**Background**

A purchasing cooperative of small metal shops wants a robotic laser welding cell for batches of sheet-metal frames and boxes: a six-axis arm that carries a welding head, with a 1.5 kW fibre laser, its cooling and the controls. Members have single-phase power and no robot specialists.

**Goals**

- Weld downhand seams on an 800 mm high bench, up to 1,100 mm from the arm's vertical axis and over 160° in front of it.
- Reach the root of a 90° inside corner with the beam on the bisector, under argon.
- Carry 6 kg at the tool flange.
- Axis speeds, from base to flange: 175, 175, 210, 450, 450 and 630°/s.
- Repeat a position within ±0.1 mm.
- Let users wash the air filters without tools.

**Constraints**

- 150 cells a year, at €60,000 each ex works.
- Supply: 230 V single-phase, 11.5 kW at most.
- The floors already have four M20 anchors on a 450 mm square.
- Laser, cooling and controls together fit 700 x 1,250 mm of floor and stay under 1,200 mm high, loose leads aside. One person can move them for cleaning.
- The whole cell weighs under 500 kg. The arm goes up in one lift on a 200 kg hoist.
- The chosen laser's fibre and its water hoses may not bend tighter than 200 mm radius. They end in a plug 26 mm in diameter, which users don't take apart.
- Dusty indoor workshops. ISO 10218-1 and IEC 60825-1 apply. Each shop supplies the light-tight enclosure and its door switch.
- The maker is a machine builder with milling and sheet-metal shops. It can spend €80,000 on tooling, and two fitters build each cell.

# The design

**Where the arm has to stand**

I start at the seam. A fibre plug, a lens barrel and a slim nozzle make a long head: its tip is 517 mm from the flange, the flange is 80 mm from the wrist centre, and the focus lies 20 mm ahead of the tip. For a downhand weld at 800 mm the wrist centre is therefore at 800 + 617 = 1,417 mm.

I choose a 645 mm lower arm and a forearm 590 long, set 165 above the elbow axis. Stretched, they span 645 + √(590² + 165²) = 1,258 mm. With the shoulder 170 out from the vertical axis, a seam at 1,100 needs 930 mm outward. If the arm stood on the floor, its shoulder would be 445 high and the wrist √(930² + 972²) = 1,345 mm away, which is out of reach. A 375 mm pedestal lifts the shoulder to 820, and the distance falls to 1,105 mm.

Could the laser cabinet be the pedestal? J2's peak torque is 1,500 N·m, and swinging an upright arm adds some 1.8 kN of side force at 820 mm, so about 3 kN·m reaches the floor. Cabinet and arm on castors 194 mm either side of the middle resist only 388 x 9.81 x 0.194 = 740 N·m. They would tip. The arm gets its own welded pedestal on the given anchors, at 3,000 / (0.45 x √2) = 4.7 kN on one anchor when the arm pulls over a corner, and the cabinet rolls apart from it.

**Torque against speed**

My mass estimates, stretched out from J2, are: lower arm 27 kg at 0.30 m, elbow 18 at 0.67, forearm 12 at 0.95, wrist 3 at 1.26, payload 6 at 1.43 and harness 4 at 0.6. That is 46 kg·m, or 450 N·m. A 1.5 kW servo gives 4.77 N·m, so at 80% efficiency J2 needs at least 118:1. I take a 141:1 cycloidal reducer, rated 530 N·m with this motor, and need no balancer or parallel link. The price is speed: 175°/s asks 4,110 rpm of a 3,000 rpm motor. Holding the stretched arm takes 450 / (141 x 0.8) = 4.0 N·m there, so I specify a motor that gives 6 N·m at 4,200 rpm for short moves. A ratio that suited the rated speed, 103:1, would give 393 N·m and could not hold the arm.

J3 has 750 W and 105:1, rated 167 N·m against about 105 from the same masses. J1 must leave its centre open for cables, so its motor stands beside the axis. A 26:84 spur pair and a hollow 32.5:1 reducer make 105:1 and 400 N·m. The reducers' own bearings carry these joints.

Catalogue motors and reducers serve the price better than integrated joint modules.

**A wrist with a hole in it**

J4 and J6 are hollow, with 50 mm bores; a nylon liner narrows J6's throat to 32, which still passes the 26 mm plug. J4's 200 W motor sits beside its axis and drives a 50:1 strain-wave unit and a 46:66 spur pair. That pair is the last stage, so its play goes straight to the tool: 0.2 mm at 49.5 mm radius, with the tool bent square to the forearm, is 0.2 / 49.5 x 597 = 2.4 mm at the nozzle. I split the pinion into a scissor gear. Six 76 N springs at 25 mm radius, through 66/46, hold 16 N·m at J4.

The J5 and J6 motors lie back in the forearm, 305 and 250 mm from J5's axis, and drive flat strain-wave units by toothed belts. The wrist has no room for them: the fork's 114 mm leave 32 either side of a 50 mm way, and the motors are 40 mm square. A bevel pair takes J6 round the corner. The nozzle lies on J6's axis, so play there doesn't move the focus.

J5 is rated 15 N·m. The head weighs about 2.4 kg, centred 350 mm from J5: 8.2 N·m. A full 6 kg may sit only about 160 mm ahead of the flange.

**The fibre sets its own route**

Inside the lower arm there are about 120 mm from front to back, and the fibre needs 200 to turn. It stays outside. A swivel holder behind the lower arm takes its weight, and a ring on a mast above the elbow guides it. It drops through the fork into the hollow flange and is clamped on J6's axis. Holder, ring and clamp open on hinges, so it is laid in with its plug on. Motor leads and gas go inside, through J1, the lower arm and J4, with loops behind shoulder and elbow.

The cost is travel. With the fibre fitted, the controller holds J1 to ±90° and J3 to 45° up, among others.

Behind the barrel, receiver and plug take 140 mm, and 146 mm of conduit stays free between plug and clamp. Four 12 mm tubes bridge that length and leave the plug accessible. The nozzle screws out by hand and brings the cover glass with it.

**Castings for 150 arms**

Die-casting tools for this many large shapes would swallow the tooling money, and welded arms would need jigs and straightening. I use sand castings with draft, cores and milled seats. Base, turret and lower arm are ductile iron, for stiffness near the root; the lower arm's weight costs J2 only 27 x 0.30 x 9.81 = 79 N·m. Elbow, forearm and side covers are A356 aluminium, because they hang far out. Walls run from 9 mm at the base to 3.5 mm in the covers. The wrist body is milled from 6061 block. Gears are case-hardened 16MnCr5.

An overrun must not break a casting. J2 and J3 stop on soft S355 pins in polyurethane sleeves. J2's 20 mm pin yields fully at 20³/6 x 345 = 460 N·m, which is 21 kN at its 22 mm lever, and rises to perhaps 30 kN as it bends. Whether the cast boss and ears bear that is still to be calculated. J1's stop ring has a tab that bends.

**Cabinet**

Folded 1.5 mm steel needs no tooling. The chiller stands on the plinth, with controller, laser source and electrics on shelves above. The rear panel comes off from outside for the units; the door is for fronts, filler and drain. Magnetic frames hold the three inlet filters. Two contactors in series cut laser and drives, and the safety relay takes the stops, guard socket and door switch. Warning lamps on console and mast light before emission.

Next to the arm, the console would leave its user within reach of arm and beam. The focus gets as far as 170 + 1,258 + 617 = 2,045 mm from the vertical axis, so the cabinet's middle is 2,900 mm to the side. Its near side, at 2,638, leaves 593 mm for the wall of the shop's enclosure. The fibre needs about 8 of its 10 m on this way, and the arm's cables and gas tube are 7 m long. For the wall, the box holds two more split entry frames like the cabinet's, and a folded steel hood 200 mm deep. The hood covers them on the arm's side down to 30 mm above the floor, where the leads pass, and keeps the direct beam off their rubber. The frames must stand on the floor: from their middle, 45 mm up, the fibre then drops only 37 mm, which at its 200 mm radius takes √(4 x 200 x 37 − 37²) = 168 mm of the hood's depth. The model leaves frames and hood for the wall out, and the hood is still to be drawn.

**Assembly**

The pedestal is welded, then its top is milled. J1's reducer goes into the turret from below, and the turret onto the base. Next come J2, the lower arm, the elbow with J3, and the forearm with a wrist built on the bench. J4's gear cover and motor follow, then mast and head, and the cabinet comes last. On site, three M10 eyes lift the arm, four M16 bolts hold it, the leads are laid into the wall's entry frames, and the fibre is laid into its guides and fed through the flange.

**Check against the brief**

- Seam at 1,100 mm: met. With J3 held at 45° up, the limit at that height is 1,230 mm.
- 160° in front: met by the joints, 180° with the fibre on. The cabinet stands beyond the arm's reach, outside the shop's enclosure. Whether the leads' way through the wall is light-tight is to be tested in each shop.
- Inside corner: met with the corner turned up. The nozzle's tip, 5 mm out and 20 mm behind the focus, clears the plates by (20 − 5)/√2 = 11 mm, and the nose's widest lug by (85 − 52)/√2 = 23 mm. Argon enters at the nose; its cover of the root is to be tested. At 1,100 mm, a seam running away from the arm on a flat plate needs J4 at 41° for the 45° lean, and the fibre allows 30°: missed, so fixtures must turn such corners up.
- 6 kg: met by calculation only with the load's centre on J6's axis and within about 160 mm of the flange (6 x 9.81 x 0.24 = 14.1 of J5's 15 N·m).
- Speeds: specified for short moves, not shown yet, to be tested. Sustained, the motors' rated 3,000 rpm gives only 171, 128, 171, 251, 225 and 450°/s. The full figures ask 3,063, 4,110, 3,675, 5,380, 6,000 and 4,200 rpm, for which motors, drives and reducers are specified. Holding the load there takes 4.0 N·m of J2's motor, 105 / (105 x 0.8) = 1.25 of J3's, 22 / (71.7 x 0.7) = 0.44 of J4's and 15 / (80 x 0.7) = 0.27 of J5's. They must give 6, 3, 0.8 and 0.4 N·m at these speeds, and the rest accelerates the arm. At J2, 6 N·m at 4,110 rpm is 2.6 kW of the controller's 3.0, so I must work out which axes may run flat out together, and ask the buyer whether short moves suffice.
- ±0.1 mm: to be tested. J1's spur pair alone has 0.2 / 63 / 32.5 x 1,100 = 0.11 mm of play at the seam. That is half the band, so the play of all axes must be added up before release; a scissor pinion would remove this pair's.
- Filters without tools: met, all three pull off their magnets by hand.
- Price and tooling: not costed. Catalogue drives, sand castings and folded sheet are meant to serve them; quotes must settle it before release, as must a count of two fitters' hours for 150 cells a year.
- 11.5 kW: 5.5 + 3.0 + 2.7 + 0.24 = 11.44 kW by the ratings. There is almost no reserve, and the 24 V supply's losses come on top, so it isn't shown: the draw must be measured, and the drives capped while the laser is on.
- Anchors: met in place, four 22 mm holes on 450. A crash on J2's stop can put 30 x 0.14 / 0.636 = 6.6 kN on one; the buyer must say whether they hold it.
- Cabinet: met, 586 x 1,081 x 1,057 mm over pendant holder, castors, handle, plugs and hinges. It rolls on four castors; the push is to be tested.
- Mass: about 470 kg with the long leads and the wall's kit, and 170 for the arm. The arm is met on estimates; the cell's 6% margin is too thin for them. Both are to be weighed, and pedestal or cabinet lightened if need be.
- 200 mm bend and closed plug: the route is laid out for both; the bend is to be tested through the full limited travel.
- Dust and standards: to be tested. Seals, filters, interlocks and lamps are in place. The laser's warning labels aren't in the model yet, and the safety circuit's performance level has to be calculated.

design.py (build123d, millimetres) builds the pieces and their assembly, and ends with product, the parts list, where each made piece names the folder of its shop programs. Its other words: bodies: what moves as one, the first standing still; joins: how the copies of a body hold; joints: a tree, each at 0 in the pose drawn; couples: gears, screws, belts and cables; cables: drawn only; order: each copy with the way it comes from, and how far; show: about six seconds of the product at work; stands: false if it is held, hung or bolted down; mounted: what a wall, door or bench holds; yearly: how many are made in a year; spec: the ratings, loads, sizes and flows of such a product; drives: what moves each axis; tools: tool points with their payload. Part 1 of 7:

FILE: design.py
"""Robotic laser cell: a six-axis hollow-wrist arm on its pedestal, and the laser cabinet apart from it."""

import math
from bisect import bisect
from collections import namedtuple
from functools import cache
from itertools import accumulate

from build123d import *


# ---- Skeleton. The arm faces -y. Heights of base and turret count from the base's foot.
PEDESTAL_H = 375
J2_OUT, J2_UP = 170, 445
ARM_L = 645
J4_UP = 165
FOREARM_L = 590
FLANGE_OUT = 80
J3_POSE, J5_POSE = 12, 14  # degrees down

# ---- Sizes of standard parts
PITCH = {2.5: 0.45, 3: 0.5, 4: 0.7, 5: 0.8, 6: 1, 8: 1.25, 10: 1.5, 12: 1.75, 16: 2}
CLEARANCE = {2.5: 2.9, 3: 3.4, 4: 4.5, 5: 5.5, 6: 6.6, 8: 9, 10: 11, 12: 13.5, 16: 18}
TAP_DRILL = {2.5: 2.05, 3: 2.5, 4: 3.3, 5: 4.2, 6: 5, 8: 6.8, 10: 8.5, 12: 10.2, 16: 14}
COUNTERBORE = {3: 6.5, 4: 8, 5: 10, 6: 11, 8: 15, 10: 18, 12: 20, 16: 32}
CAP_HEAD = {2.5: (4.5, 2), 3: (5.5, 2.5), 4: (7, 3), 5: (8.5, 4), 6: (10, 5), 8: (13, 6), 10: (16, 8), 12: (18, 10), 16: (24, 14)}  # ISO 4762: head, key
BUTTON_HEAD = {3: (5.7, 1.65, 2), 4: (7.6, 2.2, 2.5), 5: (9.5, 2.75, 3), 6: (10.5, 3.3, 4), 8: (14, 4.4, 5)}  # ISO 7380: head, height, key
SUNK_HEAD = {3: (6.72, 2), 4: (8.96, 2.5), 5: (11.2, 3), 6: (13.44, 4), 8: (17.92, 5)}  # ISO 10642: head, key
CLINCH = {4: (5.4, 7.9, 2), 5: (6.4, 8.7, 2), 6: (8.7, 11, 4)}  # shank, body, height
PLAY, WIDE_PLAY = 0.04, 0.08  # comes off every spigot; off those of the big reducers
LEAD = 0.5  # lead-in chamfer
DIAMOND_LAND = 0.25  # of a diamond pin's diameter
DOWEL_SLOT = 1  # a dowel that only clocks a piece stands in a slot, which is so much longer than wide
SPOT_FACE = 2  # under screw heads on castings
FACE_CORD, REBATE, REBATE_DEPTH = 1.5, 4, 1.15  # O-rings round spigots: the rebate is so much wider than the seat, and squeezes by 23%

X, Y, Z = Vector(1, 0, 0), Vector(0, 1, 0), Vector(0, 0, 1)

Round = namedtuple("Round", "u v r")  # a circle that an outline wraps, on its left
Holes = namedtuple("Holes", "spots way d depth kind thread head", defaults=("plain", 0, None))


def polar(r, angle, at=(0, 0)):
    return at[0] + r * math.cos(math.radians(angle)), at[1] + r * math.sin(math.radians(angle))


def circle_of(count, d, first=0, at=(0, 0)):
    return [polar(d / 2, first + 360 * k / count, at) for k in range(count)]


def corners_of(w, h, at=(0, 0)):
    return [(at[0] + i * w / 2, at[1] + j * h / 2) for i, j in ((1, 1), (-1, 1), (-1, -1), (1, -1))]


# ---- Pedestal
FLOOR_PLATE, FLOOR_T, FLOOR_R = 530, 10, 30
ANCHORS, ANCHOR_D = corners_of(450, 450), 22  # for M20 anchors
COLUMN, COLUMN_WALL, COLUMN_R = 350, 8, 24
TOP_PLATE, TOP_T, TOP_R = 390, 16, 25
VENT_D = 60

# ---- Base
FOOT, FOOT_T, FOOT_R = 340, 18, 25
FOOT_BOLTS = corners_of(260, 260)
FOOT_DOWELS, FOOT_DOWEL_D = [(152, -105), (-152, 105)], 12  # a round pin and a diamond pin
BASE_D, BASE_H, BASE_WALL, BASE_DECK = 330, 145, 9, 18
BASE_PAD_W, BASE_PAD_Y, BASE_PAD_H = 180, 168, 132  # flat at the rear
BASE_BOSS_W, BASE_BOSS_Y, BASE_BOSS_H = 100, 170, 136  # flat at the front
BASE_WINDOW, BOX_BOLTS = (-40, 40, 50, 104), corners_of(116, 60, (0, 76))
STOP_RING_T, STOP_RING_D, STOP_RING_BORE, STOP_RING_BOLTS = 8, 340, 260, circle_of(6, 284)
STOP_TAB_ANGLE, STOP_TAB_W, STOP_TAB_R, J1_BUFFER_R = -20, 24, 204, 186
BOX_W, BOX_L, BOX_Z, BOX_H, BOX_T = 230, 160, 22, 102, 3  # connector box
BOX_LIP, BOX_SCREWS, DRIVER_WAY_D = 24, (35, 125), 10
SOCKETS, BOX_EARTH = {"Power": (-5, 50, 50), "Signal": (65, 55, 25), "Gas": (-85, 55, 12), "Drain": (-88, 26, 14)}, (-45, 120)  # x, z, thread
COVER_EARTH = (-88, 50)
BATTERY_BOARD, BATTERY_BOARD_AT, BATTERY_AT = (80, 56), (45, 62), (-60, 62)
BATTERY_PLUGS = {"battery": (-31, 0), "controller": (14, 17), "J1": (-21, -17), "J2": (-4, -17), "elbow": (16, -17)}
BOARD_T, BOARD_INSET, STANDOFF_L = 1.6, 5, 10

# ---- Cycloidal reducers: output, body, flange and bore diameters; where the case begins, the flange begins and ends, and the length
Cycloidal = namedtuple("Cycloidal", "output body flange bore start flange_from flange_to length")
J1_UNIT = Cycloidal(176, 182, 222, 150, 12, 27, 49, 64)  # hollow, size 50
J2_UNIT = Cycloidal(140, 160, 190, 132, 11, 20, 42, 62)  # compact, size 80
J3_UNIT = Cycloidal(105, 124, 145, 98, 11, 19, 39, 65)  # size 20
J1_CASE_BOLTS, J1_OUTPUT_BOLTS = circle_of(8, 204, 22.5), circle_of(8, 124, 22.5)
J2_CASE_BOLTS, J2_OUTPUT_BOLTS, J2_FLANGE_BOLTS = circle_of(12, 175, 15), circle_of(8, 100, 22.5), circle_of(4, 146)
J3_CASE_BOLTS, J3_OUTPUT_BOLTS, J3_FLANGE_BOLTS = circle_of(12, 135, 15), circle_of(6, 72), circle_of(4, 111)
J1_RATIO, J2_RATIO, J3_RATIO = 32.5, 141, 105
J1_Z, J2_X, J3_X = 141, -122, -152  # the output faces
MOTOR_FLANGE_T, MOTOR_FLANGE_SPIGOT, O_RING_CORD = 10, 9, 2
J2_GREASE_PORTS, J3_GREASE_PORTS = circle_of(2, 116, 90), circle_of(2, 87, 90)  # they vent and drain
FILLING_D, FILLING_SEAL = 8, 12  # J2 and J3 are filled through the middle of their outputs, under the lower arm's caps
J1_DRAIN, DRAIN_WAY_D, DRAIN_WAY_Z, DRAIN_FITTING_H = polar(62, 135), 6, 14, 18  # J1 is filled from the deck, and drains from under its discs through carrier and base, by a tube to the connector box
J1_DOWEL, J2_DOWEL, J3_DOWEL, OUTPUT_DOWEL = polar(62, 0), polar(50, 0), polar(36, 30), (8, 20)  # diamond pins clock the outputs, which their spigots centre
J3_MOTOR_TURN = 45

# ---- Hard stops, a few degrees beyond the ranges of J1 to J3: a pin, how deep it is seated, and its sleeve's diameter and length
# The sleeve takes a slow overrun. In a crash at full speed a cheap piece bends, and is replaced: the tab of J1's stop ring, and the soft pins of J2 and J3.
# J3's pin bends at 160 to 230 N m, 17 from the lug's shoulder: it gives 13.5 kN at most, and takes 85 J in 25 degrees.
Stop = namedtuple("Stop", "pin seated sleeve length")
TURRET_STOP, SHOULDER_STOP, STOP = Stop(20, 34, 28, 10), Stop(20, 36, 32, 42), Stop(14, 44, 24, 28)  # J1, J2, J3
TURRET_BOSS_D, SHOULDER_BOSS_D, STOP_BOSS_D, STOP_HEAD_T = 36, 48, 32, 2
SHOULDER_BOSS_L, STOP_RIB_T, STOP_RIB_X = 44, 14, (-174, -157)  # ribs tie J2's boss to both side walls and to the hub, and stand so far out

# ---- Mastering. A pin goes through two reamed holes of J1 and J2 at zero, of J3 at 50 degrees down and of J5 at 90 up; a two-pin gauge spans those of J4 and J6 at zero.
ZERO_PIN_D, WRIST_ZERO_D, ZERO_DEPTH = 6, 4, 6
J1_ZERO, J2_ZERO, J3_ZERO_R, J3_ZERO_TURN = polar(150, 15), (0, 103), 86, 50
ZERO_BOSS_D, ZERO_GUIDE_L, ZERO_WAY_D = 22, 26, 9  # J1's pin goes down a boss inside the turret's skirt, which guides it just above the base
J5_ZERO_R, J5_ZERO_ANGLE, J6_ZERO_R, J6_ZERO_ANGLE = 55, 45, (31, 50), 45

# ---- Servo motors: square, length, spigot and its height, shaft and its length, bolt circle, screw, flange thickness, key, end screw
Servo = namedtuple("Servo", "square length spigot rise shaft reach circle screw flange key end")
BIG_SERVO = Servo(104, 175, 95, 3, 19, 50, 115, 8, 10, 6, 6)  # J1 and J2
ELBOW_SERVO = Servo(80, 140, 70, 3, 19, 35, 90, 5, 10, 6, 6)  # J3
ROLL_SERVO = Servo(60, 116, 50, 3, 11, 30, 70, 4, 7, 4, 4)  # J4
WRIST_SERVO = Servo(40, 105, 30, 2.5, 8, 25, 46, 4, 5, 3, 3)  # J5 and J6
SHAFT_SHOULDER = 6  # from a motor's face
KEYWAY = {6: 2.8, 4: 1.8, 3: 1.4}  # DIN 6885: depth in the hub

# ---- Turret
TURRET_D, TURRET_Z, DECK_Z, TURRET_WALL, DECK_T = 350, 156, 268, 8, 10
TURRET_RING_D, TURRET_CHAMBER_D, TURRET_CHAMBER_Z = 228, 176, 248
J1_MOTOR_Z, J1_PAD, PINION_WAY_D = 271, 108, 50
MODULE, BACKLASH, J1_WHEEL_TEETH, J1_PINION_TEETH = 1.5, 0.1, 84, 26
J1_CENTRES = MODULE * (J1_WHEEL_TEETH + J1_PINION_TEETH) / 2
J1_GEAR_Z, GEAR_W, J1_WHEEL_BORE, J1_WHEEL_BOLTS = 220, 14, 56, circle_of(6, 72)
PINION_WASHER_D, PINION_WASHER_T = 28, 4  # it bridges the bore of the J1 pinion, and clamps it on the motor's shoulder
J1_TUBE_D, J1_TUBE_BORE, J1_TUBE_Z, J1_TUBE_FLANGE, J1_SEAL = 45, 40, (120, 276), (70, 3), (45, 55, 7)
J1_LINER_BORE = 36
CLAMP_H, CLAMP_BOLTS, BASE_CLAMP_Y, TURRET_CLAMP_Z = 38, (-31, 31), 125, 340  # the J1 harness twists between two clamps
SHOULDER_X, SHOULDER_D, SHOULDER_BACK_X, MOTOR_POCKET_D = -110, 222, -57, 165
SHROUD = [  # z, right end, front, rear, fullness in front, y of the right end
    (TURRET_Z, 175, -200, -30, 2.2, -55), (225, 174, -201, -31, 2.2, -58), (275, 162, -210, -34, 2.25, -68), (335, 121, -240, -42, 2.5, -105),
    (400, 58, -271, -52, 3, -150), (445, 18, -281, -59, 3.4, -170), (480, -12, -275, -65, 3.6, -170), (510, -34, -260, -80, 3.8, -170),
    (532, -46, -239, -101, 4, -170), (547, -54, -214, -126, 4, -170), (555, -60, -185, -155, 4, -170)]
SHROUD_RIBS, SHROUD_RIB_T, SHROUD_RIB_IN, SHROUD_RIB_R = (245, 295), (8, 10), 6, 4  # two ribs tie the shroud's front wall to the reducer's ring: angles, thickness below and above, way from seat and deck, fillet
STOP_EARS, STOP_EAR_T = ([(-75, 350), (-12, 400, 15), (-12, 433, 5), (-75, 433)], [(-233, 351), (-262, 319, 5), (-205, 275), (-200, 351)]), 24  # they end J2's way back and forward
SHROUD_PLUG_AT, SHROUD_PLUG_D = (-188, 293), 16  # under the shoulder: sand is shaken out of the shroud there
DUCT, DUCT_Z, DUCT_R = (-182, -90, 45, 255), (171, 246), 14  # the box at the turret's left rear
J1_BUFFER_AT, J1_BUFFER_Z = polar(J1_BUFFER_R, STOP_TAB_ANGLE + 180), TURRET_Z
# The arm is lifted by three eye bolts M10 (DIN 580, 230 kg each), two in the deck and one on the shoulder. They come out once it is bolted down.
# With J2 35 degrees back and the forearm 80 down, its 170 kg hang between them, and no eye carries more than half.
DECK_EYES, SHOULDER_EYE, EYE_THREAD, EYE_BOSS = [polar(143, 40), polar(143, 140)], (-71, -J2_OUT), (10, 17), (28, 30)  # thread and its depth; the boss's diameter and depth

# ---- Lower arm
ARM = [  # along the arm, outer face, inner face, half width
    (-107, -172, -113, 107), (35, -177, -114, 101), (75, -189, -119, 88), (150, -221, -147, 75), (215, -249, -171, 68), (305, -257, -178, 66),
    (400, -255, -178, 66), (470, -238, -169, 66), (540, -207, -154, 69), (595, -192, -147, 75), (ARM_L + 80, -189, -146, 80)]
ARM_WALL = 7
LOW_SCOOP, HIGH_SCOOP = [Round(0, 0, 94), Round(0, 155, 42)], [Round(0, 525, 38), Round(0, ARM_L, 68)]
J2_WEB_X, J2_WEB_D, J2_WELL_D, J3_WEB_X, J3_WEB_D, J3_WELL_D = -140, 160, 132, -166, 124, 98
J2_CAP_X, J2_CAP_D, J3_CAP_X, J3_CAP_D, CAP_T = -161, 182, -178, 130, 2
J2_CAP_BOLTS, J3_CAP_BOLTS = circle_of(3, 146, 90), circle_of(3, 111, 90)
PEGS, PEG_D, PEG_X = (220, 454), 18, -278
J2_BUFFER_AT, J2_BUFFER_X = polar(140, 75), -132
J3_LUGS, J3_LUG_R, J3_LUG_W, J3_LUG_X, J3_LUG_L = (188, -18), (77, 95), 24, -118, 48  # angles from +y
J3_LUG_TIP = (12, 12)  # width and length: the lugs are narrow next to the elbow, which leaves the stop pin room to bend
J3_LUG_ROOT = (58, 18)  # a root ties each lug to the hub: the radius where it begins, and its thickness
J3_BUFFER_R = 88
ARM_PORTS, ARM_PORT_D = ((-208, 68, 215), (-204, 66, 455)), 30  # the harness goes in and out at the rear
ARM_CLAMP_FOOT, ARM_CLAMP_H, ARM_BOSS_D, ARM_BOSS_Y, HARNESS_D = 30, 22, 16, 72, 24  # a clamp stands over each port, on a boss
ARM_CLAMPS, ARM_EARTH = [(x, z + way * ARM_CLAMP_FOOT) for (x, _, z), way in zip(ARM_PORTS, (1, -1))], (-212, 390)
GUIDE_AT, GUIDE_EYE, PACK_EYE_D = (-217, 66, 320), (36, 14), 20  # the hose pack's guide, and its eye from there

# ---- Elbow
ELBOW_X, ELBOW_D, ELBOW_FLOOR_X, ELBOW_POCKET_D = -113, 162, -88, 134
ELBOW_RIM = ((-26, -84), (0, 62))  # the slope of the shroud round the J3 motor
J4_BARREL_D, J4_FRONT_Y, J4_REAR_Y = 150, -108, -15
J4_GEAR_TEETH, J4_PINION_TEETH, J4_RATIO = 66, 46, 50
J4_CENTRES = MODULE * (J4_GEAR_TEETH + J4_PINION_TEETH) / 2
LOBE, LOBE_D, LOBE_Y = (-J4_CENTRES, J4_UP), 108, -95
J4_ROOM_D, LOBE_ROOM_D, J4_ROOM_Y, J4_THROAT_D = 120, 85, -78, 92
J4_BEARING, J4_BEARING_Y = (55, 120, 15), -95  # crossed roller ring and its shoulder
J4_OUTER_BOLTS, J4_INNER_BOLTS, J4_ROOT_BOLTS, J4_ROOT_DOWEL = circle_of(8, 105, 22.5), circle_of(8, 67), circle_of(6, 96), polar(48, 30)
J4_RING_D, J4_RING_T, J4_COVER_T, J4_SEAL, J4_REAR_SEAL = 140, 11, 12, (75, 90, 8), (55, 68, 8)
J4_GEAR_L, J4_GEAR_W, J4_GEAR_HUB, J4_UNIT_D, J4_UNIT_L, J4_UNIT_BOLTS = 40, 17, 78, 79, 40, circle_of(4, 71)
# The J4 pinion is a scissor gear. Six springs of 76 N turn its loose half against the gear's other flanks: 16 N m at J4, more than the payload's weight asks.
J4_PINION_L, J4_PINION_HUB, SCISSOR_Z, SCISSOR_W, CIRCLIP = 20, 40, 8, 8, (37.5, 1.75, 1.85)  # DIN 471: groove, thickness, groove's width
SPRINGS, SPRING_R, SPRING_D, SPRING_WIRE, SPRING_COILS, SPRING_FREE, SPRING_FITTED = 6, 25, 6, 1.2, 5, 14, 12
SPRING_POCKET_W, SPRING_POCKET_DEPTH, SPRING_POCKET_R, SCISSOR_PIN = 8, 3.3, 1.25, polar(26, 30)  # the pin keeps the springs loaded out of mesh
J4_COVER_BOLTS = [polar(68, a, (0, J4_UP)) for a in (-90, -30, 30, 90)] + [polar(48.5, a, LOBE) for a in (90, 270, 150, 210)]
J4_GREASE_PORTS, J4_RACE_SEAL, J4_FRONT_RACE_SEAL = circle_of(2, 96, 90), 93, 88  # the front O-ring lies inside the ring's counterbores
J4_COVER_DOWELS = [polar(68, 0, (0, J4_UP)), polar(48.5, 118, LOBE)]
HOLLOW = 50  # clear bore of J4, and of J6 up to its throat
MAST, MAST_WALL, MAST_X, MAST_Z = 30, 2, -100, (158, 606)
MAST_BOLTS, MAST_SLEEVE_D = (172, 200), 10
SADDLE_W, SADDLE_T, SADDLE_H = 48, 12, 64
SADDLE_CHANNEL = MAST + 1  # it takes the tube as it is sold, with the powder on both
HANGER_L, HANGER_T, HANGER_CLIPS, CLIP_DROP = 305, 8, (130, 285), 28
CLIP_TILT, CLIP_TURN = 20, 25  # the rings lean down and toward the wrist
MAST_LAMP_AT, MAST_LAMP_THREAD, MAST_LAMP, LAMP_WAY = (0, -235), 12, (22, 18), ((7, 0), 8)  # the emission warning near the head, and its lead's hole into the mast
BRACKET_X, BRACKET_T, BRACKET_LIP = -141, 3, 25
BRACKET = [(0, 108), (60, 86, 20), (86, 58, 6), (124, 58, 8), (122, 84, 40), (84, 160, 40), (34, 202, 15), (0, 202)]  # y from the gear cover, z
BRACKET_WINDOW = [(14, 146, 4), (78, 146, 4), (30, 188, 6), (14, 188, 4)]
JUNCTION, JUNCTION_AT = (132, 28, 56), (101, 88)  # its length along x, its depth and height, and its middle on the bracket
# Its sockets face the rear, in two rows: how far each is from the bracket and above the middle, and its plug. Power is in the upper row
JUNCTION_SOCKETS = {"trunk": (17, 14, "Trunk plug"), "encoder trunk": (17, -14, "Encoder trunk plug"), "lamp": (124, 0, "Lamp plug"),
                    **{f"{joint} {lead}": (45 + 22 * k, z, f"{lead.capitalize()} plug") for k, joint in enumerate(("J4", "J5", "J6", "J3")) for lead, z in (("motor", 14), ("encoder", -14))}}
JUNCTION_PLUGS = {"Trunk plug": (24, 40), "Encoder trunk plug": (20, 40), "Motor plug": (16, 32), "Encoder plug": (13, 32), "Lamp plug": (9, 26)}  # diameter, length

# ---- Forearm. It counts y from J3 and z from the J4 axis.
ROOT_Y, ROOT_D, ROOT_T, ROOT_PILOT = -135, 116, 12, 70
ROOT_DOWEL, ROOT_SLOT_DEPTH = (5, 16), 9  # it is pressed into the J4 shaft, and half of it stands in the root's slot
FORK_X, FORK_GAP, FORK_TIP_GAP, FORK_TIP_Y, FORK_THROAT_Y, FORK_TIP_D = 72, 57, 64, -538, -432, 96
ARCH = [Round(-FOREARM_L, 0, FORK_TIP_D / 2), (-365, 10, 1500), Round(-154, 69, 13), (-200, 106, 110), (-345, 112, 600), (-500, 80, 500)]
BELLY = [(-425, 6, 80, 50), (-360, -20, 90, 63), (-290, -42, 94, 67), (-220, -54, 90, 67), (-175, -57, 76, 64), (-146, -58, 60, 59), (ROOT_Y, -58, 58, 58)]  # y, bottom, top, half width
FOREARM_WALL, PASSAGE_D, MOUTH_Y = 6, 54, -345
COVER_H, COVER_WALL, COVER_R = 21, 3.5, 8  # its cast inside clears the pulleys' screws by nearly 3
BELT_ANGLE, BELT_PITCH, BELT_W, BELT_T = 12, 5, 9, 1.7  # HTD 5M
J5_BELT_SPAN, J6_BELT_SPAN, PULLEY = 305, 250, 20
PULLEY_X, PULLEY_W, PULLEY_RIM, PULLEY_WASHER_D, PULLEY_WASHER_T = 73.5, 9.5, 1, 36, 2
GROOVE_DEPTH, GROOVE_ROOT_R, GROOVE_TIP_R, GROOVE_FLARE = 2.2, 1.6, 0.5, 6  # the groove for an HTD 5M tooth (R 1.49, 2.06 high, root R 0.43)
J5_RATIO, J6_RATIO = 80, 30
MOTOR_PLATE, MOTOR_PLATE_X, MOTOR_PLATE_BOLTS, BELT_TRAVEL = (74, 42, 5), 57, 30, 2
COVER_BOLTS = [(-164, 70), (-228, 91), (-420, 82), (-420, 9), (-522, 56), (-522, -18)]
TRUNNION_D, TRUNNION_BORE, TRUNNION_L, TRUNNION_BOLTS, WRIST_BEARING = 40, 18, 9, circle_of(4, 31, 45), (40, 50, 6)
PULLEY_BEARING = (12, 21, 5)  # 6801, in each trunnion
J5_CASE_BOLTS, KEEPER_BOLTS = circle_of(6, 70, BELT_ANGLE), circle_of(2, 56, 90 + BELT_ANGLE)

# ---- Wrist. It counts from the wrist centre.
WRIST_X, WRIST_HUB_D, WRIST_H, WRIST_FRONT_Y, WRIST_SLOT_Y, WRIST_WALL = (-54, 53), 90, 100, -58, -16, 3
WRIST_UNIT_D, WRIST_UNIT_BODY, WRIST_OUTPUT_D, WRIST_UNIT_X, WRIST_UNIT_L = 80, 62, 44, 42, 22  # flat strain-wave units, size 17
WRIST_OUTPUT_BOLTS, J6_CASE_BOLTS, WRIST_ACCESS_D = circle_of(6, 26, 30), circle_of(6, 71), 36
BEVEL_PINION_TEETH, BEVEL_WHEEL_TEETH, BEVEL_FACE, BEVEL_ROOM_D = 36, 48, 8, 79
SHIM_T, BEVEL_BACKLASH = 0.5, 0.03  # a shim behind each bevel gear, lapped to suit from 0.3 to 0.7, sets its mounting distance and the play: 3 minutes at the flange
J6_BEARING, J6_BEARING_Y, J6_SEAL = (70, 86, 8), -51, (75, 90, 8)  # crossed roller ring RA7008 and its shoulder
J6_SLEEVE_D, J6_INNER_SEAL, J6_SEAL_BOSS, J6_THROAT_D = 53, (40, 47, 4), (52, -22), 36  # the flange's sleeve and a lip seal on a boss close the grease room of the bevel gears
THROAT_LINER = (32, 12)  # bore and length: the hose pack leans on it
J6_GREASE_Y, CLAMPING_GAP = -36, 0.3  # the cap bears on the bearing's outer ring, not on the body
WRIST_CAP_T, WRIST_CAP_R, WRIST_CAP_BOLTS = 13, 6, corners_of(86, 78)
FLANGE_D, FLANGE_BOLTS, BEVEL_BOLTS, FLANGE_DOWEL = 75, circle_of(6, 62, 30), circle_of(6, 61), polar(31, 165)

# ---- Tool. Its z runs out from the flange, its x is the wrist's.
TOOL_BLOCK, TOOL_BLOCK_T, TOOL_BLOCK_WAY = (-55, 8, -42, 42), 12, (-25, 21)
PACK_D, PACK_CLAMP_BOLTS, PACK_CLAMP_FOOT, PACK_CLAMP_H = 16, [(-48, 0), (-38, 0)], 6, 22  # the clamp takes the hose pack's pull off the fibre's plug
STRUT_D, STRUT_WALL, COLLAR_Z, COLLAR_D, COLLAR_T = 12, 1.5, 312, 66, 8
OUTER_STRUT, INNER_STRUT = ((-45, 32), (-17, 17)), ((-20, 27), (17, 17))  # at the block and at the collar
HEAD_D, HEAD_NOSE_D, HEAD_L, HEAD_BOLTS, HEAD_DOWELS = 60, 54, 110, corners_of(42, 14), circle_of(2, 48, 90)
NOSE_D, NOSE_T, NOSE_BOLTS = 68, 22, circle_of(4, 45, 15)
NOSE_LUGS = ((80, 32, 50), (240, 20, 42))  # angle, width, reach
LENS_D, LENS_T, WINDOW_T, LENS_SPACER_L, OPTICS_Z, BEAM_D, RECEIVER_D, RECEIVER_L = 30, 6, 5, 8, 51, 26, 20, 50
RETAINER_THREAD, RETAINER_T, NOZZLE_THREAD, NOZZLE_WAY_D = (32, 1), 4, (34, 1.5), 32.5
NOZZLE_L, NOZZLE_GRIP, NOZZLE_TIP_D, NOZZLE_BORE, ORIFICE_D = 65, (38, 6), 10, 20, 8
NOZZLE_TUBE, NOZZLE_TUBE_BORE = (16, 16), (11, 38)  # a slim tube reaches into corners: its diameter and where it begins, its bore and where that ends
FIBRE_PLUG, PACK_RADIUS = (26, 90), 200  # the QBH plug behind its receiver, and the fibre's least bend
FOCAL_LENGTHS = (60, 150)  # collimator and focusing lens: the focus lies 20 ahead of the nozzle, and the head stays within 32 degrees of the beam

# ---- Cabinet. It counts from the middle of its front, on the floor.
CABINET_AT = (2900, -750)  # outside the shop's enclosure: the focus reaches 2045 from the axis of J1
CAB_W, CAB_D, CAB_H, CAB_CHAMFER = 520, 985, 1040, 28
PLINTH_Z, PLINTH_T = (75, 112), 3
WAIST, WAIST_WALL, WAIST_IN, WAIST_SLEEVE_D = 25, 2, 16, 8
BODY_Z = (PLINTH_Z[1] + WAIST, 863)
HOOD_Z, APRON_Z, SLOPE_Y = BODY_Z[1] + WAIST, 986, 165
SHEET, WALL_FLANGE = 1.5, 42
SIDE_BOLTS_Y, CATCH_X = [CAB_D / 2 + k * 390 for k in (-1, 0, 1)], 150
REAR_FLANGE, REAR_BOLT_IN, REAR_BOLTS_Z, REAR_LIP = 28, 15, (-300, 0, 300), 18  # the rear panel comes off from outside
DOOR_W, DOOR_GAP, DOOR_DEPTH, DOOR_HINGES_Z = 412, 3, 14, (250, 750)
VENTS, VENT, VENT_PITCH, VENT_Z = (5, 12), (44, 7), (56, 15), 183
HANDLE_L, HANDLE_D, HANDLE_H, HANDLE_R, HANDLE_X = 240, 12, 40, 18, 188
CASTORS = [(-194, 130, 155), (194, 130, 260), (-194, 880, 170), (194, 880, 170)]  # stem, and the way its wheel trails
CASTOR_D, CASTOR_TRAIL = 68, 24
CASTOR_BAR, HINGE_BAR, BAR_T = (444, 90), (510, 40), 8  # welded under the plinth and under the lid's hinges
AIR_SLOT, AIR_PITCH = (96, 10), (102, 14)
FLOOR_VENTS, REAR_VENTS = (4, 30, 325), (4, 19, 172)  # columns, rows, first row: the chiller draws through floor and door, and blows out at the rear
FAN, FAN_AT, FAN_PITCH, FAN_ROWS = (120, 38), (130, 700), 105, 7  # it blows filtered air in over the electrics, and this goes on down to the chiller
FILTERS, FILTER_RIM = {"Floor filter": (430, 450, 20), "Door filter": (296, 200, 10), "Fan filter": (150, 150, 15)}, 10  # one over each inlet; they pull off by hand for washing
SHELVES_Z, SHELF_Y, SHELF_LIP = (505, 670, 850), (70, 900), 25
RACK_W, RACK_H, RACK_L, RACK_BOLTS = 440, 133, 620, (-180, -60, 60, 180)  # 19 inch bodies, 3 U
CHILLER_Y, CHILLER_H, CHILLER_FEET, CHILLER_BOLTS = (225, 975), 300, 36, corners_of(300, 530, (0, 535))
EXHAUST_SEAL = (20, 12)  # foam between the chiller's rear and the rear panel, so that no hot air comes back: width, free thickness
HATCH, LID_LAP, LID_T, LID_HINGES_X = (-243, 243, 345, 945), 10, 3, (-150, 150)
LID_PIVOT, LID_HINGE_W, LID_HINGE_PITCH, LID_HINGE_BOLTS = (325, 9), 56, 36, (-19, 32)  # y and height of the pin; y of the screws from it
LID_SEAL, LID_GAP = (8, 3), 2  # a foam rim round the hatch: width and free thickness, and what the shut lid leaves of it
LID_RIB_X, LID_RIB_Y, LID_RIB_H = 190, (356, 938), 22  # two ribs under the lid, from the hinges to the latches
LATCHES, LATCH_D, LATCH_L, LATCH_CATCH = [(-160, 922), (160, 922)], 22, 14, 8  # quarter-turn latches, whose cams reach so far under the hood
CONSOLE, CONSOLE_T, CONSOLE_HOLE, CONSOLE_BOLTS = (460, 148), 2, (426, 122), corners_of(444, 90)
SCREEN, SCREEN_HOLE, SCREEN_X, BUTTONS_X, BUTTON_D = (198, 120), (184, 98), -112, (16, 70, 112, 154, 194), 22
LAMP_AT = (43, 40)  # the laser's emission warning
PANEL, PANEL_T, PANEL_Y, PANEL_BOLTS, RAIL_L, RAIL_Y = (400, 360), 2, 640, corners_of(370, 330), 390, 80
INTERFACE_BOARD, INTERFACE_AT, VALVE_AT, EARTH_AT = (100, 70), (-100, -90), (110, -90), (165, 145)
INTERFACE_PLUGS = {"supply": (-28, 27), "controller": (0, 27), "laser": (28, 27), "inputs": (-20, -27), "valve": (28, -27)}
ENTRY, ENTRY_CUT, ENTRY_PITCH = (150, 90, 17), (112, 65), (132, 60)  # split frames, whose cut-outs pass the plugs
ENTRIES = {"Fibre": ((-110, 780), {0: 16}), "Cable": ((-110, 565), {-30: 24, 5: 11, 35: 6})}  # x and z, and the size of what passes at each x from there
HOOD_REAR_Z, HOOD_REAR = 964, {"Main switch": (-195, 22), "Mains gland": (-30, 40), "Release button": (45, 22), "Guard socket": (100, 22), "Pendant socket": (155, 22), "Gas gland": (212, 16)}  # x, thread
HOLDER, HOLDER_H, HOLDER_AT, PENDANT = (240, 64), 40, (780, 600), (220, 52, 170)  # on the right side
LID_EARTH = (220, 385)


# ======== Sketch and feature helpers


def on_x(x, spots):
    return [Vector(x, u, v) for u, v in spots]


def on_y(y, spots):
    return [Vector(u, y, v) for u, v in spots]


def on_z(z, spots):
    return [Vector(u, v, z) for u, v in spots]


def across_x(x):
    """A sketch plane with (y, z) as its coordinates, facing +x."""
    return Plane.YZ.offset(x)


def across_y(y):
    """A sketch plane with (x, z) as its coordinates, facing -y."""
    return Plane.XZ.offset(-y)


def across_z(z):
    return Plane.XY.offset(z)


def facing(at, way):
    """The place of a round part whose own +z points along way; its own y stays upright where it can."""
    way = Vector(way)
    return Plane(at, x_dir=X if abs(way.Z) > 0.99 else Z.cross(way), z_dir=way).location


def outline(nodes, plane=Plane.XY, grow=0):
    """A face inside corners (u, v), rounded corners (u, v, r) and Rounds, counter-clockwise; grow moves its edge outward."""
    spots, radii = [Vector(n[0], n[1]) for n in nodes], [n.r if isinstance(n, Round) else 0 for n in nodes]
    runs = []
    for a, b, ra, rb in zip(spots, spots[1:] + spots[:1], radii, radii[1:] + radii[:1]):
        way = (b - a).normalized().rotate(Axis.Z, math.degrees(math.asin((ra - rb) / (b - a).length)))
        runs.append([a + way.cross(Z) * (ra + grow), b + way.cross(Z) * (rb + grow), way])
    for node, before, after in zip(nodes, runs[-1:] + runs[:-1], runs):
        if not isinstance(node, Round):
            half_turn = math.tan(math.atan2(before[2].cross(after[2]).Z, before[2].dot(after[2])) / 2)
            back = node[2] * abs(half_turn) if len(node) == 3 else -grow * half_turn
            before[1], after[0] = before[1] - before[2] * back, after[0] + after[2] * back
    edges = []
    for run, after in zip(runs, runs[1:] + runs[:1]):
        if (run[1] - run[0]).length > 1e-6:
            edges.append(Edge.make_line(run[0], run[1]))
        if (after[0] - run[1]).length > 1e-6:
            edges.append(Edge.make_tangent_arc(run[1], run[2], after[0]))
    return plane * Face(Wire(edges))


def drafted(nodes, plane, height, angle=1.2, grow=0):
    """An extrusion that narrows by its draft as it leaves the plane."""
    ends = [outline(nodes, plane, grow), outline(nodes, plane.offset(height), grow - abs(height) * math.tan(math.radians(angle)))]
    return Solid.make_loft([end.outer_wire() for end in ends], ruled=True)


def rect(u0, u1, v0, v1, r=0, plane=Plane.XY):
    return outline([(u, v, r) if r else (u, v) for u, v in ((u0, v0), (u1, v0), (u1, v1), (u0, v1))], plane)


def disc(d, at=(0, 0), plane=Plane.XY):
    return plane * Face(Wire.make_circle(d / 2, Plane((at[0], at[1], 0))))


def slot(a, b, width, plane=Plane.XY):
    return outline([Round(*a, width / 2), Round(*b, width / 2)], plane)


def dowel_slot(d, at, centre, plane):
    """It points at the dowel or pilot that centres the piece."""
    angle = math.degrees(math.atan2(centre[1] - at[1], centre[0] - at[0]))
    return slot(*circle_of(2, DOWEL_SLOT, angle, at), d, plane)


def prism(face, way):
    return Solid.extrude(face, way)


def block(x0, x1, y0, y1, z0, z1):
    return Solid.make_box(x1 - x0, y1 - y0, z1 - z0, Plane((x0, y0, z0)))


def rod(d, start, way):
    return Solid.make_cylinder(d / 2, Vector(way).length, Plane(start, z_dir=way))


def chamfered(profile):
    """Corners (d, z) of a turned section; a third number breaks that corner by a chamfer."""
    out = []
    for before, corner, after in zip(profile[-1:] + profile[:-1], profile, profile[1:] + profile[:1]):
        here = Vector(corner[0] / 2, corner[1])
        steps = [(Vector(p[0] / 2, p[1]) - here).normalized() * corner[2] for p in (before, after)] if len(corner) > 2 else [Vector()]
        out += [(2 * (here + s).X, (here + s).Y) for s in steps]
    return out


def half_section(profile, plane=Plane.XZ):
    return plane * Face(Wire.make_polygon([(d / 2, z) for d, z in chamfered(profile)]))


def spun(profile, place=Location()):
    return place * Solid.revolve(half_section(profile), 360, Axis.Z)


def tube(bore, d, z0, z1):
    return [(bore, z0), (d, z0), (d, z1), (bore, z1)]


def seat(d, depth, at, way, lead=LEAD):
    """A bored recess from the face at `at` along way, with its lead-in."""
    return spun([(0, -5), (d + 2 * lead, -5), (d + 2 * lead, 0), (d, lead), (d, depth), (0, depth)], facing(at, way))


def rebate(d, at, way):
    """The room for an O-ring at the mouth of a seat."""
    return rod(d + REBATE, Vector(at) - way, way * (REBATE_DEPTH + 1))


def sealed_seat(d, depth, at, way):
    return [rebate(d, at, way), seat(d, depth - REBATE_DEPTH, Vector(at) + way * REBATE_DEPTH, way)]


def passing(spots, way, size, depth, sink=None):
    """Clearance holes for screws; sink is the depth of a counterbore, or "cone" for a countersink."""
    head = None if sink is None else (SUNK_HEAD[size][0], "cone") if sink == "cone" else (COUNTERBORE[size], sink)
    return Holes(spots, way, CLEARANCE[size], depth, "plain", size, head)


def tapped(spots, way, size, depth, through=False):
    return Holes(spots, way, size, depth, "tapped through" if through else "tapped", size)


def reamed(spots, way, d, depth, through=False):
    return Holes(spots, way, d, depth, "reamed through" if through else "reamed")


def drilled_depth(holes):
    """To where the drill's full diameter goes in a blind hole."""
    return holes.depth + (3 * PITCH[holes.thread] if holes.kind == "tapped" else 1.5 if holes.kind == "reamed" else 0)


def pilot_drill(holes):
    return TAP_DRILL[holes.thread] if "tapped" in holes.kind else round(holes.d - (0.25 if holes.d > 13 else 0.2), 2) if "reamed" in holes.kind else holes.d


def hole_profile(holes):
    d, core, deep = holes.d, pilot_drill(holes), drilled_depth(holes)
    mouth = [(0, -0.5), (d, -0.5)]
    if holes.head:
        wide, sink = holes.head
        mouth = [(0, -4), (wide, -4)] + ([(wide, 0), (d, (wide - d) / 2)] if sink == "cone" else [(wide, sink), (d, sink)])
    if holes.kind == "blind":
        return mouth + [(d, deep), (0, deep + d / 2 * math.tan(math.radians(31)))]
    if holes.kind in ("tapped", "reamed"):
        return mouth + [(d, holes.depth), (core, holes.depth), (core, deep), (0, deep + core / 2 * math.tan(math.radians(20)))]
    return mouth + [(d, holes.depth + 0.5), (0, holes.depth + 0.5)]


def drill(*patterns):
    """Hole features in the part that is being built."""
    add([spun(hole_profile(holes), facing(spot, holes.way)) for holes in patterns for spot in holes.spots], mode=Mode.SUBTRACT)


def heads(holes, place=Location(), lift=0):
    """Where the screws of a pattern of clearance holes bear."""
    sink = holes.head[1] if holes.head and holes.head[1] != "cone" else 0
    return [place * facing(spot + holes.way * (sink - lift), -holes.way) for spot in holes.spots]


def threads(*patterns):
    """The tapped holes of a bought unit."""
    return [{"male": False, "d": h.d, "pitch": PITCH[h.thread], "from": tuple(s), "to": tuple(s + h.way * h.depth)} for h in patterns if "tapped" in h.kind for s in h.spots]


def section(x, y0, y1, z0, z1, n, mid, slope):
    """The outline across X at x: y0 to y1 wide at height mid, z0 to z1 high. n: 2 an ellipse, 6 nearly square, (above, below). Both halves lean in from mid by slope, the draft."""
    y, half, edges = (y0 + y1) / 2, (y1 - y0) / 2, []
    for high, power in zip((z1 - mid, z0 - mid), n):
        lean = min(slope * abs(high), 0.6 * half)
        turns = [k * math.pi / 400 for k in range(401)]
        rise = [abs(math.sin(t)) ** (2 / power) if 0 < k < 400 else 0 for k, t in enumerate(turns)]
        fine = [Vector(x, y + (half - lean * r) * math.copysign(abs(math.cos(t)) ** (2 / power), math.cos(t)), mid + high * r) for t, r in zip(turns, rise)]
        run = [0, *accumulate((b - a).length for a, b in zip(fine, fine[1:]))]
        spots = [(bisect(run, s := run[-1] * k / 20) - 1, s) for k in range(1, 20)]
        points = [fine[0], *(fine[i] + (fine[i + 1] - fine[i]) * ((s - run[i]) / (run[i + 1] - run[i])) for i, s in spots), fine[-1]]
        ways = [Vector(0, -lean, way * high).normalized() * (run[-1] / 20) for way in (1, -1)]
        edges.append(Edge.make_spline(points, ways, parameters=list(range(21)), scale=False))
    return Wire(edges)


def barrel(row, depth):
    """Rows that close the end of a body as a barrel about its y."""
    x, y0, y1, z0, z1, n, mid = row
    return [(x + depth * (1 - math.sqrt(1 - f * f)), y0, y1, mid + (z0 - mid) * f, mid + (z1 - mid) * f, n, mid) for f in (0.12, 0.2, 0.3, 0.4, 0.5, 0.6, 0.7, 0.8, 0.87, 0.93, 0.97, 0.99, 1)]


def even(rows):
    """Rows at even steps, on curves that pass through the given ones and never overshoot them."""
    flat = [(*r[:5], *(r[5] if isinstance(r[5], tuple) else (r[5], r[5])), r[6]) for r in rows]
    steps = [math.hypot(b[0] - a[0], max(abs(v - u) for u, v in zip(a[1:5], b[1:5]))) for a, b in zip(flat, flat[1:])]
    rates = [[(v - u) / h for u, v in zip(a, b)] for a, b, h in zip(flat, flat[1:], steps)]
    slopes = [rates[0], *([2 * p * q / (p + q) if p * q > 0 else 0 for p, q in zip(a, b)] for a, b in zip(rates, rates[1:])), rates[-1]]
    out, count = [], min(max(round(sum(steps) / 25), 14), 36)
    for i in range(count):
        s, k = i * sum(steps) / (count - 1), 0
        while k < len(steps) - 1 and s > steps[k]:
            s, k = s - steps[k], k + 1
        t, h = s / steps[k], steps[k]
        r = [(1 + 2 * t) * (1 - t) ** 2 * a + t * (1 - t) ** 2 * h * p + t * t * (3 - 2 * t) * b + t * t * (t - 1) * h * q for a, b, p, q in zip(flat[k], flat[k + 1], slopes[k], slopes[k + 1])]
        out.append((*r[:5], (r[5], r[6]), r[7]))
    return out


def body(rows, at, wall=0, barrels=False, draft=1.5):
    """A smooth solid along X of the plane `at`, through rows (x, y0, y1, z0, z1, n, mid). With wall: the room inside it."""
    if wall:
        slope = lambda k, i: (rows[min(k + 1, len(rows) - 1)][i] - rows[max(k - 1, 0)][i]) / (rows[min(k + 1, len(rows) - 1)][0] - rows[max(k - 1, 0)][0])
        rows = [(r[0], *(r[i] + wall * math.hypot(1, slope(k, i)) * (1 if i % 2 else -1) for i in range(1, 5)), *r[5:]) for k, r in enumerate(rows)]
    if barrels:
        first, last = (rows[0][0] + wall, *rows[0][1:]), (rows[-1][0] - wall, *rows[-1][1:])
        rows = barrel(first, first[4]) + rows[1:-1] + barrel(last, -last[4])[::-1]
    return Solid.make_loft([at * section(*r, math.tan(math.radians(draft))) for r in even(rows)])


# ======== Pedestal

def square(size, r=0, plane=Plane.XY):
    return rect(-size / 2, size / 2, -size / 2, size / 2, r, plane)


def make_floor_plate():
    with BuildPart() as plate:
        extrude(square(FLOOR_PLATE, FLOOR_R), FLOOR_T)
        extrude([disc(VENT_D), *(disc(ANCHOR_D, at) for at in ANCHORS)], FLOOR_T, mode=Mode.SUBTRACT)
    return plate.part


COLUMN_L = PEDESTAL_H - FLOOR_T - TOP_T


def make_column():
    with BuildPart() as column:
        extrude(square(COLUMN, COLUMN_R), COLUMN_L)
        extrude(square(COLUMN - 2 * COLUMN_WALL, COLUMN_R - COLUMN_WALL), COLUMN_L, mode=Mode.SUBTRACT)
    return column.part


TOP_PLATE_HOLES = [tapped(on_z(TOP_T, FOOT_BOLTS), -Z, 16, TOP_T, through=True), reamed(on_z(TOP_T, FOOT_DOWELS), -Z, FOOT_DOWEL_D, TOP_T, through=True)]


def make_top_plate():
    with BuildPart() as plate:
        extrude(square(TOP_PLATE, TOP_R), TOP_T)
        extrude(disc(VENT_D), TOP_T, mode=Mode.SUBTRACT)
        drill(*TOP_PLATE_HOLES)
    return plate.part


# ======== Castings. Each has a skin, a room that sand or a core keeps free, and machined seats.

UPRIGHT = Plane((0, 0, 0), x_dir=Z, z_dir=Y)  # rows rise along z and part at a y
FORWARD = Plane((0, 0, 0), x_dir=Y, z_dir=X)  # rows run along y and part at x = 0
J2_AT = (-J2_OUT, J2_UP)
J1_SEAT_Z, J2_SEAT_X = J1_Z + J1_UNIT.flange_to, J2_X + J2_UNIT.flange_to


def shifted(spots, at):
    return [(u + at[0], v + at[1]) for u, v in spots]


def motor_bolts(servo, at=(0, 0), turn=0):
    return circle_of(2 if servo is WRIST_SERVO else 4, servo.circle, 45 + turn, at)


def cone(d, plane, height, at=(0, 0), angle=1.2):
    """A round boss with draft."""
    start = plane.from_local_coords(at)
    return Solid.make_cone(d / 2, d / 2 - abs(height) * math.tan(math.radians(angle)), abs(height), Plane(start, z_dir=plane.z_dir * height))


def inside_corners(builder, where):
    """The concave edges of a casting, chosen by where their middles lie."""
    return builder.edges().filter_by(lambda edge: where(edge @ 0.5) and edge.is_interior)


def rounded_box(u0, u1, v0, v1, r):
    return [(u0, v0, r), (u1, v0, r), (u1, v1, r), (u0, v1, r)]


# ---- Base

BASE_UNDER = BASE_H - BASE_DECK
FOOT_HOLES = passing(on_z(FOOT_T, FOOT_BOLTS), -Z, 16, FOOT_T, sink=SPOT_FACE)
FOOT_DOWEL_HOLES = reamed(on_z(0, FOOT_DOWELS), Z, FOOT_DOWEL_D, FOOT_T, through=True)
BASE_REDUCER_HOLES = passing(on_z(BASE_UNDER, J1_OUTPUT_BOLTS), Z, 10, BASE_DECK, sink=SPOT_FACE)
BASE_RING_HOLES = tapped(on_z(BASE_H, STOP_RING_BOLTS), -Z, 8, BASE_DECK, through=True)
BASE_CLAMP_HOLES = tapped(on_z(BASE_H, [(x, BASE_CLAMP_Y) for x in CLAMP_BOLTS]), -Z, 5, BASE_DECK, through=True)
BASE_DOWEL_HOLE = reamed(on_z(J1_Z, [J1_DOWEL]), -Z, OUTPUT_DOWEL[0], J1_Z - BASE_UNDER, through=True)
BASE_ZERO_HOLE = reamed(on_z(BASE_H, [J1_ZERO]), -Z, ZERO_PIN_D, ZERO_DEPTH)
BASE_DRAIN_HOLE = tapped(on_z(J1_Z, [J1_DRAIN]), -Z, FILLING_D, J1_Z - BASE_UNDER, through=True)
BASE_BOX_HOLES = tapped(on_y(BASE_PAD_Y, BOX_BOLTS), -Y, 5, 17, through=True)
BASE_DECK_TOOLING = passing(on_z(BASE_H, circle_of(4, 220, 45)), -Z, 6, BASE_DECK)  # for the screws that hold it on the mill
BASE_FOOT_TOOLING = passing(on_z(FOOT_T, corners_of(210, 300)), -Z, 6, FOOT_T)  # likewise
BASE_PAD = rounded_box(-BASE_PAD_W / 2, BASE_PAD_W / 2, 60, BASE_PAD_Y + 5, 22)
BASE_BOSS = rounded_box(-BASE_BOSS_W / 2, BASE_BOSS_W / 2, -BASE_BOSS_Y, -100, 18)


def base_skin(stock=0):
    with BuildPart() as skin:
        add(drafted(rounded_box(-FOOT / 2, FOOT / 2, -FOOT / 2, FOOT / 2, FOOT_R), across_z(-stock), FOOT_T + stock, 2, stock * math.tan(math.radians(2))))
        add(cone(BASE_D, across_z(-stock), BASE_H + 2 * stock))
        add(drafted(BASE_PAD, across_z(-stock), BASE_PAD_H + stock))
        add(drafted(BASE_BOSS, across_z(FOOT_T - 1), BASE_BOSS_H - FOOT_T + 1, grow=-2))
        fillet(inside_corners(skin, lambda at: abs(at.Y) > 1), 4)
    return skin.part


def base_room(stock=0):
    with BuildPart() as room:
        add(cone(BASE_D - 2 * BASE_WALL, across_z(-stock), BASE_UNDER + stock, angle=1.5))
        add(drafted(BASE_PAD, across_z(-stock), BASE_PAD_H - 12 + stock, 1.5, -BASE_WALL - 3))
        fillet(room.edges().filter_by(lambda e: abs(e.center().Z - BASE_UNDER) < 0.01), 5)
    return room.part

def make_base():
    with BuildPart() as base:
        add(base_skin())
        add(base_room(), mode=Mode.SUBTRACT)
        add(block(-FOOT, FOOT, BASE_PAD_Y, FOOT, -1, BASE_H), mode=Mode.SUBTRACT)
        add(seat(J1_UNIT.output, BASE_H - J1_Z, Z * BASE_H, -Z), mode=Mode.SUBTRACT)
        add([rod(J1_TUBE_FLANGE[0], Z * J1_Z, -Z * J1_TUBE_FLANGE[1]), rod(J1_TUBE_D, Z * J1_Z, -Z * BASE_DECK), rebate(FILLING_SEAL, (*J1_DRAIN, J1_Z), -Z)], mode=Mode.SUBTRACT)
        extrude(rect(*BASE_WINDOW, 12, across_y(BASE_PAD_Y)), 30, mode=Mode.SUBTRACT)
        drill(FOOT_HOLES, FOOT_DOWEL_HOLES, BASE_REDUCER_HOLES, BASE_RING_HOLES, BASE_BOX_HOLES, BASE_CLAMP_HOLES, BASE_DOWEL_HOLE, BASE_ZERO_HOLE, BASE_DRAIN_HOLE, BASE_DECK_TOOLING, BASE_FOOT_TOOLING)
    return base.part


# ---- Turret

TURRET_CASE_HOLES = tapped(on_z(J1_SEAT_Z, J1_CASE_BOLTS), Z, 8, 16)
TURRET_MOTOR_HOLES = tapped(on_z(J1_MOTOR_Z, motor_bolts(BIG_SERVO, (0, J1_CENTRES))), -Z, 8, 13)
TURRET_J2_HOLES = tapped(on_x(J2_SEAT_X, shifted(J2_CASE_BOLTS, J2_AT)), X, 8, 15)
TURRET_GREASE_HOLES = tapped(on_z(DECK_Z, [(-66, 8), (66, 8)]), -Z, 8, DECK_Z - TURRET_CHAMBER_Z, through=True)
TURRET_BUFFER_HOLE = reamed(on_z(J1_BUFFER_Z, [J1_BUFFER_AT]), Z, TURRET_STOP.pin, TURRET_STOP.seated + 1)
TURRET_CLAMP_HOLES = tapped(on_y(-CLAMP_H, [(x, TURRET_CLAMP_Z) for x in CLAMP_BOLTS]), -Y, 5, 17, through=True)
TURRET_ZERO_HOLES = [reamed(on_z(TURRET_Z, [J1_ZERO]), Z, ZERO_PIN_D, ZERO_GUIDE_L + 3, through=True), reamed(on_x(SHOULDER_X, shifted([J2_ZERO], J2_AT)), X, ZERO_PIN_D, ZERO_DEPTH)]
TURRET_ZERO_WAY = Holes(on_z(DECK_Z, [J1_ZERO]), -Z, ZERO_WAY_D, DECK_Z - TURRET_Z - ZERO_GUIDE_L - 3, "blind")
TURRET_LIFTING_HOLES = tapped([*on_z(DECK_Z, DECK_EYES), *on_z(SHROUD[-1][0], [SHOULDER_EYE])], -Z, *EYE_THREAD)
TURRET_PLUG_HOLE = Holes(on_x(SHOULDER_X, [SHROUD_PLUG_AT]), X, SHROUD_PLUG_D, TURRET_WALL)
TURRET_TOOLING = passing(on_z(DECK_Z, [polar(140, angle) for angle in (-5, 55, 125, 185)]), -Z, 6, DECK_T)  # for the screws that hold it on the mill
J1_PILOT_Z, PINION_WAY_Z = J1_Z + J1_UNIT.length + 2, J1_GEAR_Z - 11
J1_PAD_OUTLINE = rounded_box(-J1_PAD / 2, J1_PAD / 2, J1_CENTRES - J1_PAD / 2, J1_CENTRES + J1_PAD / 2, 10)


def shroud(wall=0):
    """The sloping body in front of and round the J2 motor; its left side is flat."""
    rows = [(z, 2 * SHOULDER_X - right - 6, right, front, rear, (4, n), mid) for z, right, front, rear, n, mid in SHROUD]
    rows = [(TURRET_Z - 10, *rows[0][1:]), *rows[1:7]] if wall else rows
    return body(rows, UPRIGHT, wall, draft=0) - block(-600, SHOULDER_X + wall, -400, 100, 0, 700)


@cache
def turret_skin():
    with BuildPart() as drum:
        add(cone(TURRET_D, across_z(TURRET_Z), DECK_Z - TURRET_Z))
        fillet(drum.edges().sort_by(Axis.Z)[-1], 10)
    with BuildPart() as duct:
        add(drafted(rounded_box(*DUCT, DUCT_R), across_z(DUCT_Z[0]), DUCT_Z[1] - DUCT_Z[0]))
        fillet(duct.faces().sort_by(Axis.Z)[-1].edges(), 4)
    with BuildPart() as skin:
        add([shroud(), drum.part, duct.part])
        fillet(inside_corners(skin, lambda at: at.Y > 0 and at.Z > DUCT_Z[0] + 1), 6)
        fillet(inside_corners(skin, lambda at: at.Y < 0 and at.X < SHOULDER_X + 1), 6)
        add(drafted(J1_PAD_OUTLINE, across_z(DECK_Z - 5), J1_MOTOR_Z - DECK_Z + 5, 2))
        extrude([outline(ear, across_x(SHOULDER_X)) for ear in STOP_EARS], STOP_EAR_T)
        extrude(rect(CLAMP_BOLTS[0] - 9, CLAMP_BOLTS[1] + 9, TURRET_CLAMP_Z - 10, TURRET_CLAMP_Z + 10, 5, across_y(-CLAMP_H)), 12)
        add(rod(TURRET_BOSS_D, (*J1_BUFFER_AT, J1_BUFFER_Z), Z * (TURRET_STOP.seated + 12)))
    return skin.part


def skirt_boss(at, d, depth):
    """It hangs from the deck, and leans on the skirt."""
    return drafted([Round(*at, d / 2), Round(*polar(TURRET_D / 2, math.degrees(math.atan2(at[1], at[0]))), d / 2)], across_z(DECK_Z - depth), depth, -1)


def shroud_rib(angle):
    low, high = (t / 2 for t in SHROUD_RIB_T)
    rib = outline([Round(0, J1_SEAT_Z + SHROUD_RIB_IN + low, low), Round(0, DECK_Z - SHROUD_RIB_IN - high, high)], across_x(TURRET_CHAMBER_D / 2))
    return prism(rib, X * TURRET_D / 2).rotate(Axis.Z, angle)


@cache
def turret_room():
    with BuildPart() as room:
        add(cone(TURRET_D - 2 * TURRET_WALL, across_z(TURRET_Z - 10), DECK_Z - DECK_T - TURRET_Z + 10))
        fillet(room.edges().sort_by(Axis.Z)[-1], 5)
        add(shroud(TURRET_WALL))
        add([rod(TURRET_RING_D, Z * J1_SEAT_Z, Z * (DECK_Z - J1_SEAT_Z)), rod(SHOULDER_D - 3, (SHOULDER_X - 5, *J2_AT), X * (SHOULDER_BACK_X - SHOULDER_X + 5))], mode=Mode.SUBTRACT)
        add([shroud_rib(angle) for angle in SHROUD_RIBS], mode=Mode.SUBTRACT)
        fillet(room.edges(Select.NEW), SHROUD_RIB_R)
        add([prism(outline(J1_PAD_OUTLINE, across_z(TURRET_CHAMBER_Z)), Z * 20), rod(PINION_WAY_D + 22, (0, J1_CENTRES, PINION_WAY_Z - 8), Z * 60)], mode=Mode.SUBTRACT)
        add(spun([(0, J1_SEAT_Z - 1), (TURRET_CHAMBER_D, J1_SEAT_Z - 1), (TURRET_CHAMBER_D - 3, TURRET_CHAMBER_Z, 4), (0, TURRET_CHAMBER_Z)]))
        add(rod(MOTOR_POCKET_D, (SHOULDER_BACK_X - 1, *J2_AT), X * 200))
        add([skirt_boss(J1_ZERO, ZERO_BOSS_D, DECK_Z - TURRET_Z), *(skirt_boss(at, *EYE_BOSS) for at in DECK_EYES)], mode=Mode.SUBTRACT)
    with BuildPart() as duct:
        add(drafted(rounded_box(*DUCT, DUCT_R), across_z(DUCT_Z[0] - 1), DUCT_Z[1] - DUCT_Z[0] + 1 - TURRET_WALL, grow=-TURRET_WALL))
        add([rod(TURRET_D + 2, Z * TURRET_Z, Z * 100), rod(TURRET_BOSS_D + 2, (*J1_BUFFER_AT, TURRET_Z), Z * 100)], mode=Mode.SUBTRACT)
    return [room.part, max(duct.solids(), key=lambda s: s.volume)]


def make_turret():
    with BuildPart() as turret:
        add(turret_skin())
        add(turret_room(), mode=Mode.SUBTRACT)
        add([*sealed_seat(J1_UNIT.body, J1_PILOT_Z - J1_SEAT_Z, Z * J1_SEAT_Z, Z), rod(J1_TUBE_D + 2, Z * TURRET_CHAMBER_Z, Z * 24)], mode=Mode.SUBTRACT)
        add(seat(J1_SEAL[1], J1_SEAL[2] + 1, Z * TURRET_CHAMBER_Z, Z), mode=Mode.SUBTRACT)
        add(sealed_seat(BIG_SERVO.spigot, 5, (0, J1_CENTRES, J1_MOTOR_Z), -Z), mode=Mode.SUBTRACT)
        add(rod(PINION_WAY_D, (0, J1_CENTRES, PINION_WAY_Z), Z * (J1_MOTOR_Z - PINION_WAY_Z)), mode=Mode.SUBTRACT)
        add(rod(J2_UNIT.flange + 2, (SHOULDER_X - 1, *J2_AT), X * (J2_SEAT_X - SHOULDER_X + 1)), mode=Mode.SUBTRACT)
        add(seat(J2_UNIT.body, SHOULDER_BACK_X - J2_SEAT_X, (J2_SEAT_X, *J2_AT), X), mode=Mode.SUBTRACT)
        drill(TURRET_CASE_HOLES, TURRET_MOTOR_HOLES, TURRET_J2_HOLES, TURRET_BUFFER_HOLE, TURRET_GREASE_HOLES, TURRET_CLAMP_HOLES, *TURRET_ZERO_HOLES, TURRET_ZERO_WAY, TURRET_LIFTING_HOLES, TURRET_PLUG_HOLE, TURRET_TOOLING)
    return turret.part


# ---- Lower arm

TOP_HUB, ARM_PILOTS_L = (0, ARM_L), (6, 4.5)  # the registers are so deep, and open in a cone from there
ARM_J2_HOLES = passing(on_x(J2_WEB_X - SPOT_FACE, J2_OUTPUT_BOLTS), X, 10, J2_X - J2_WEB_X + SPOT_FACE, sink=SPOT_FACE)
ARM_J3_HOLES = passing(on_x(J3_WEB_X - SPOT_FACE, shifted(J3_OUTPUT_BOLTS, TOP_HUB)), X, 8, J3_X - J3_WEB_X + SPOT_FACE, sink=SPOT_FACE)
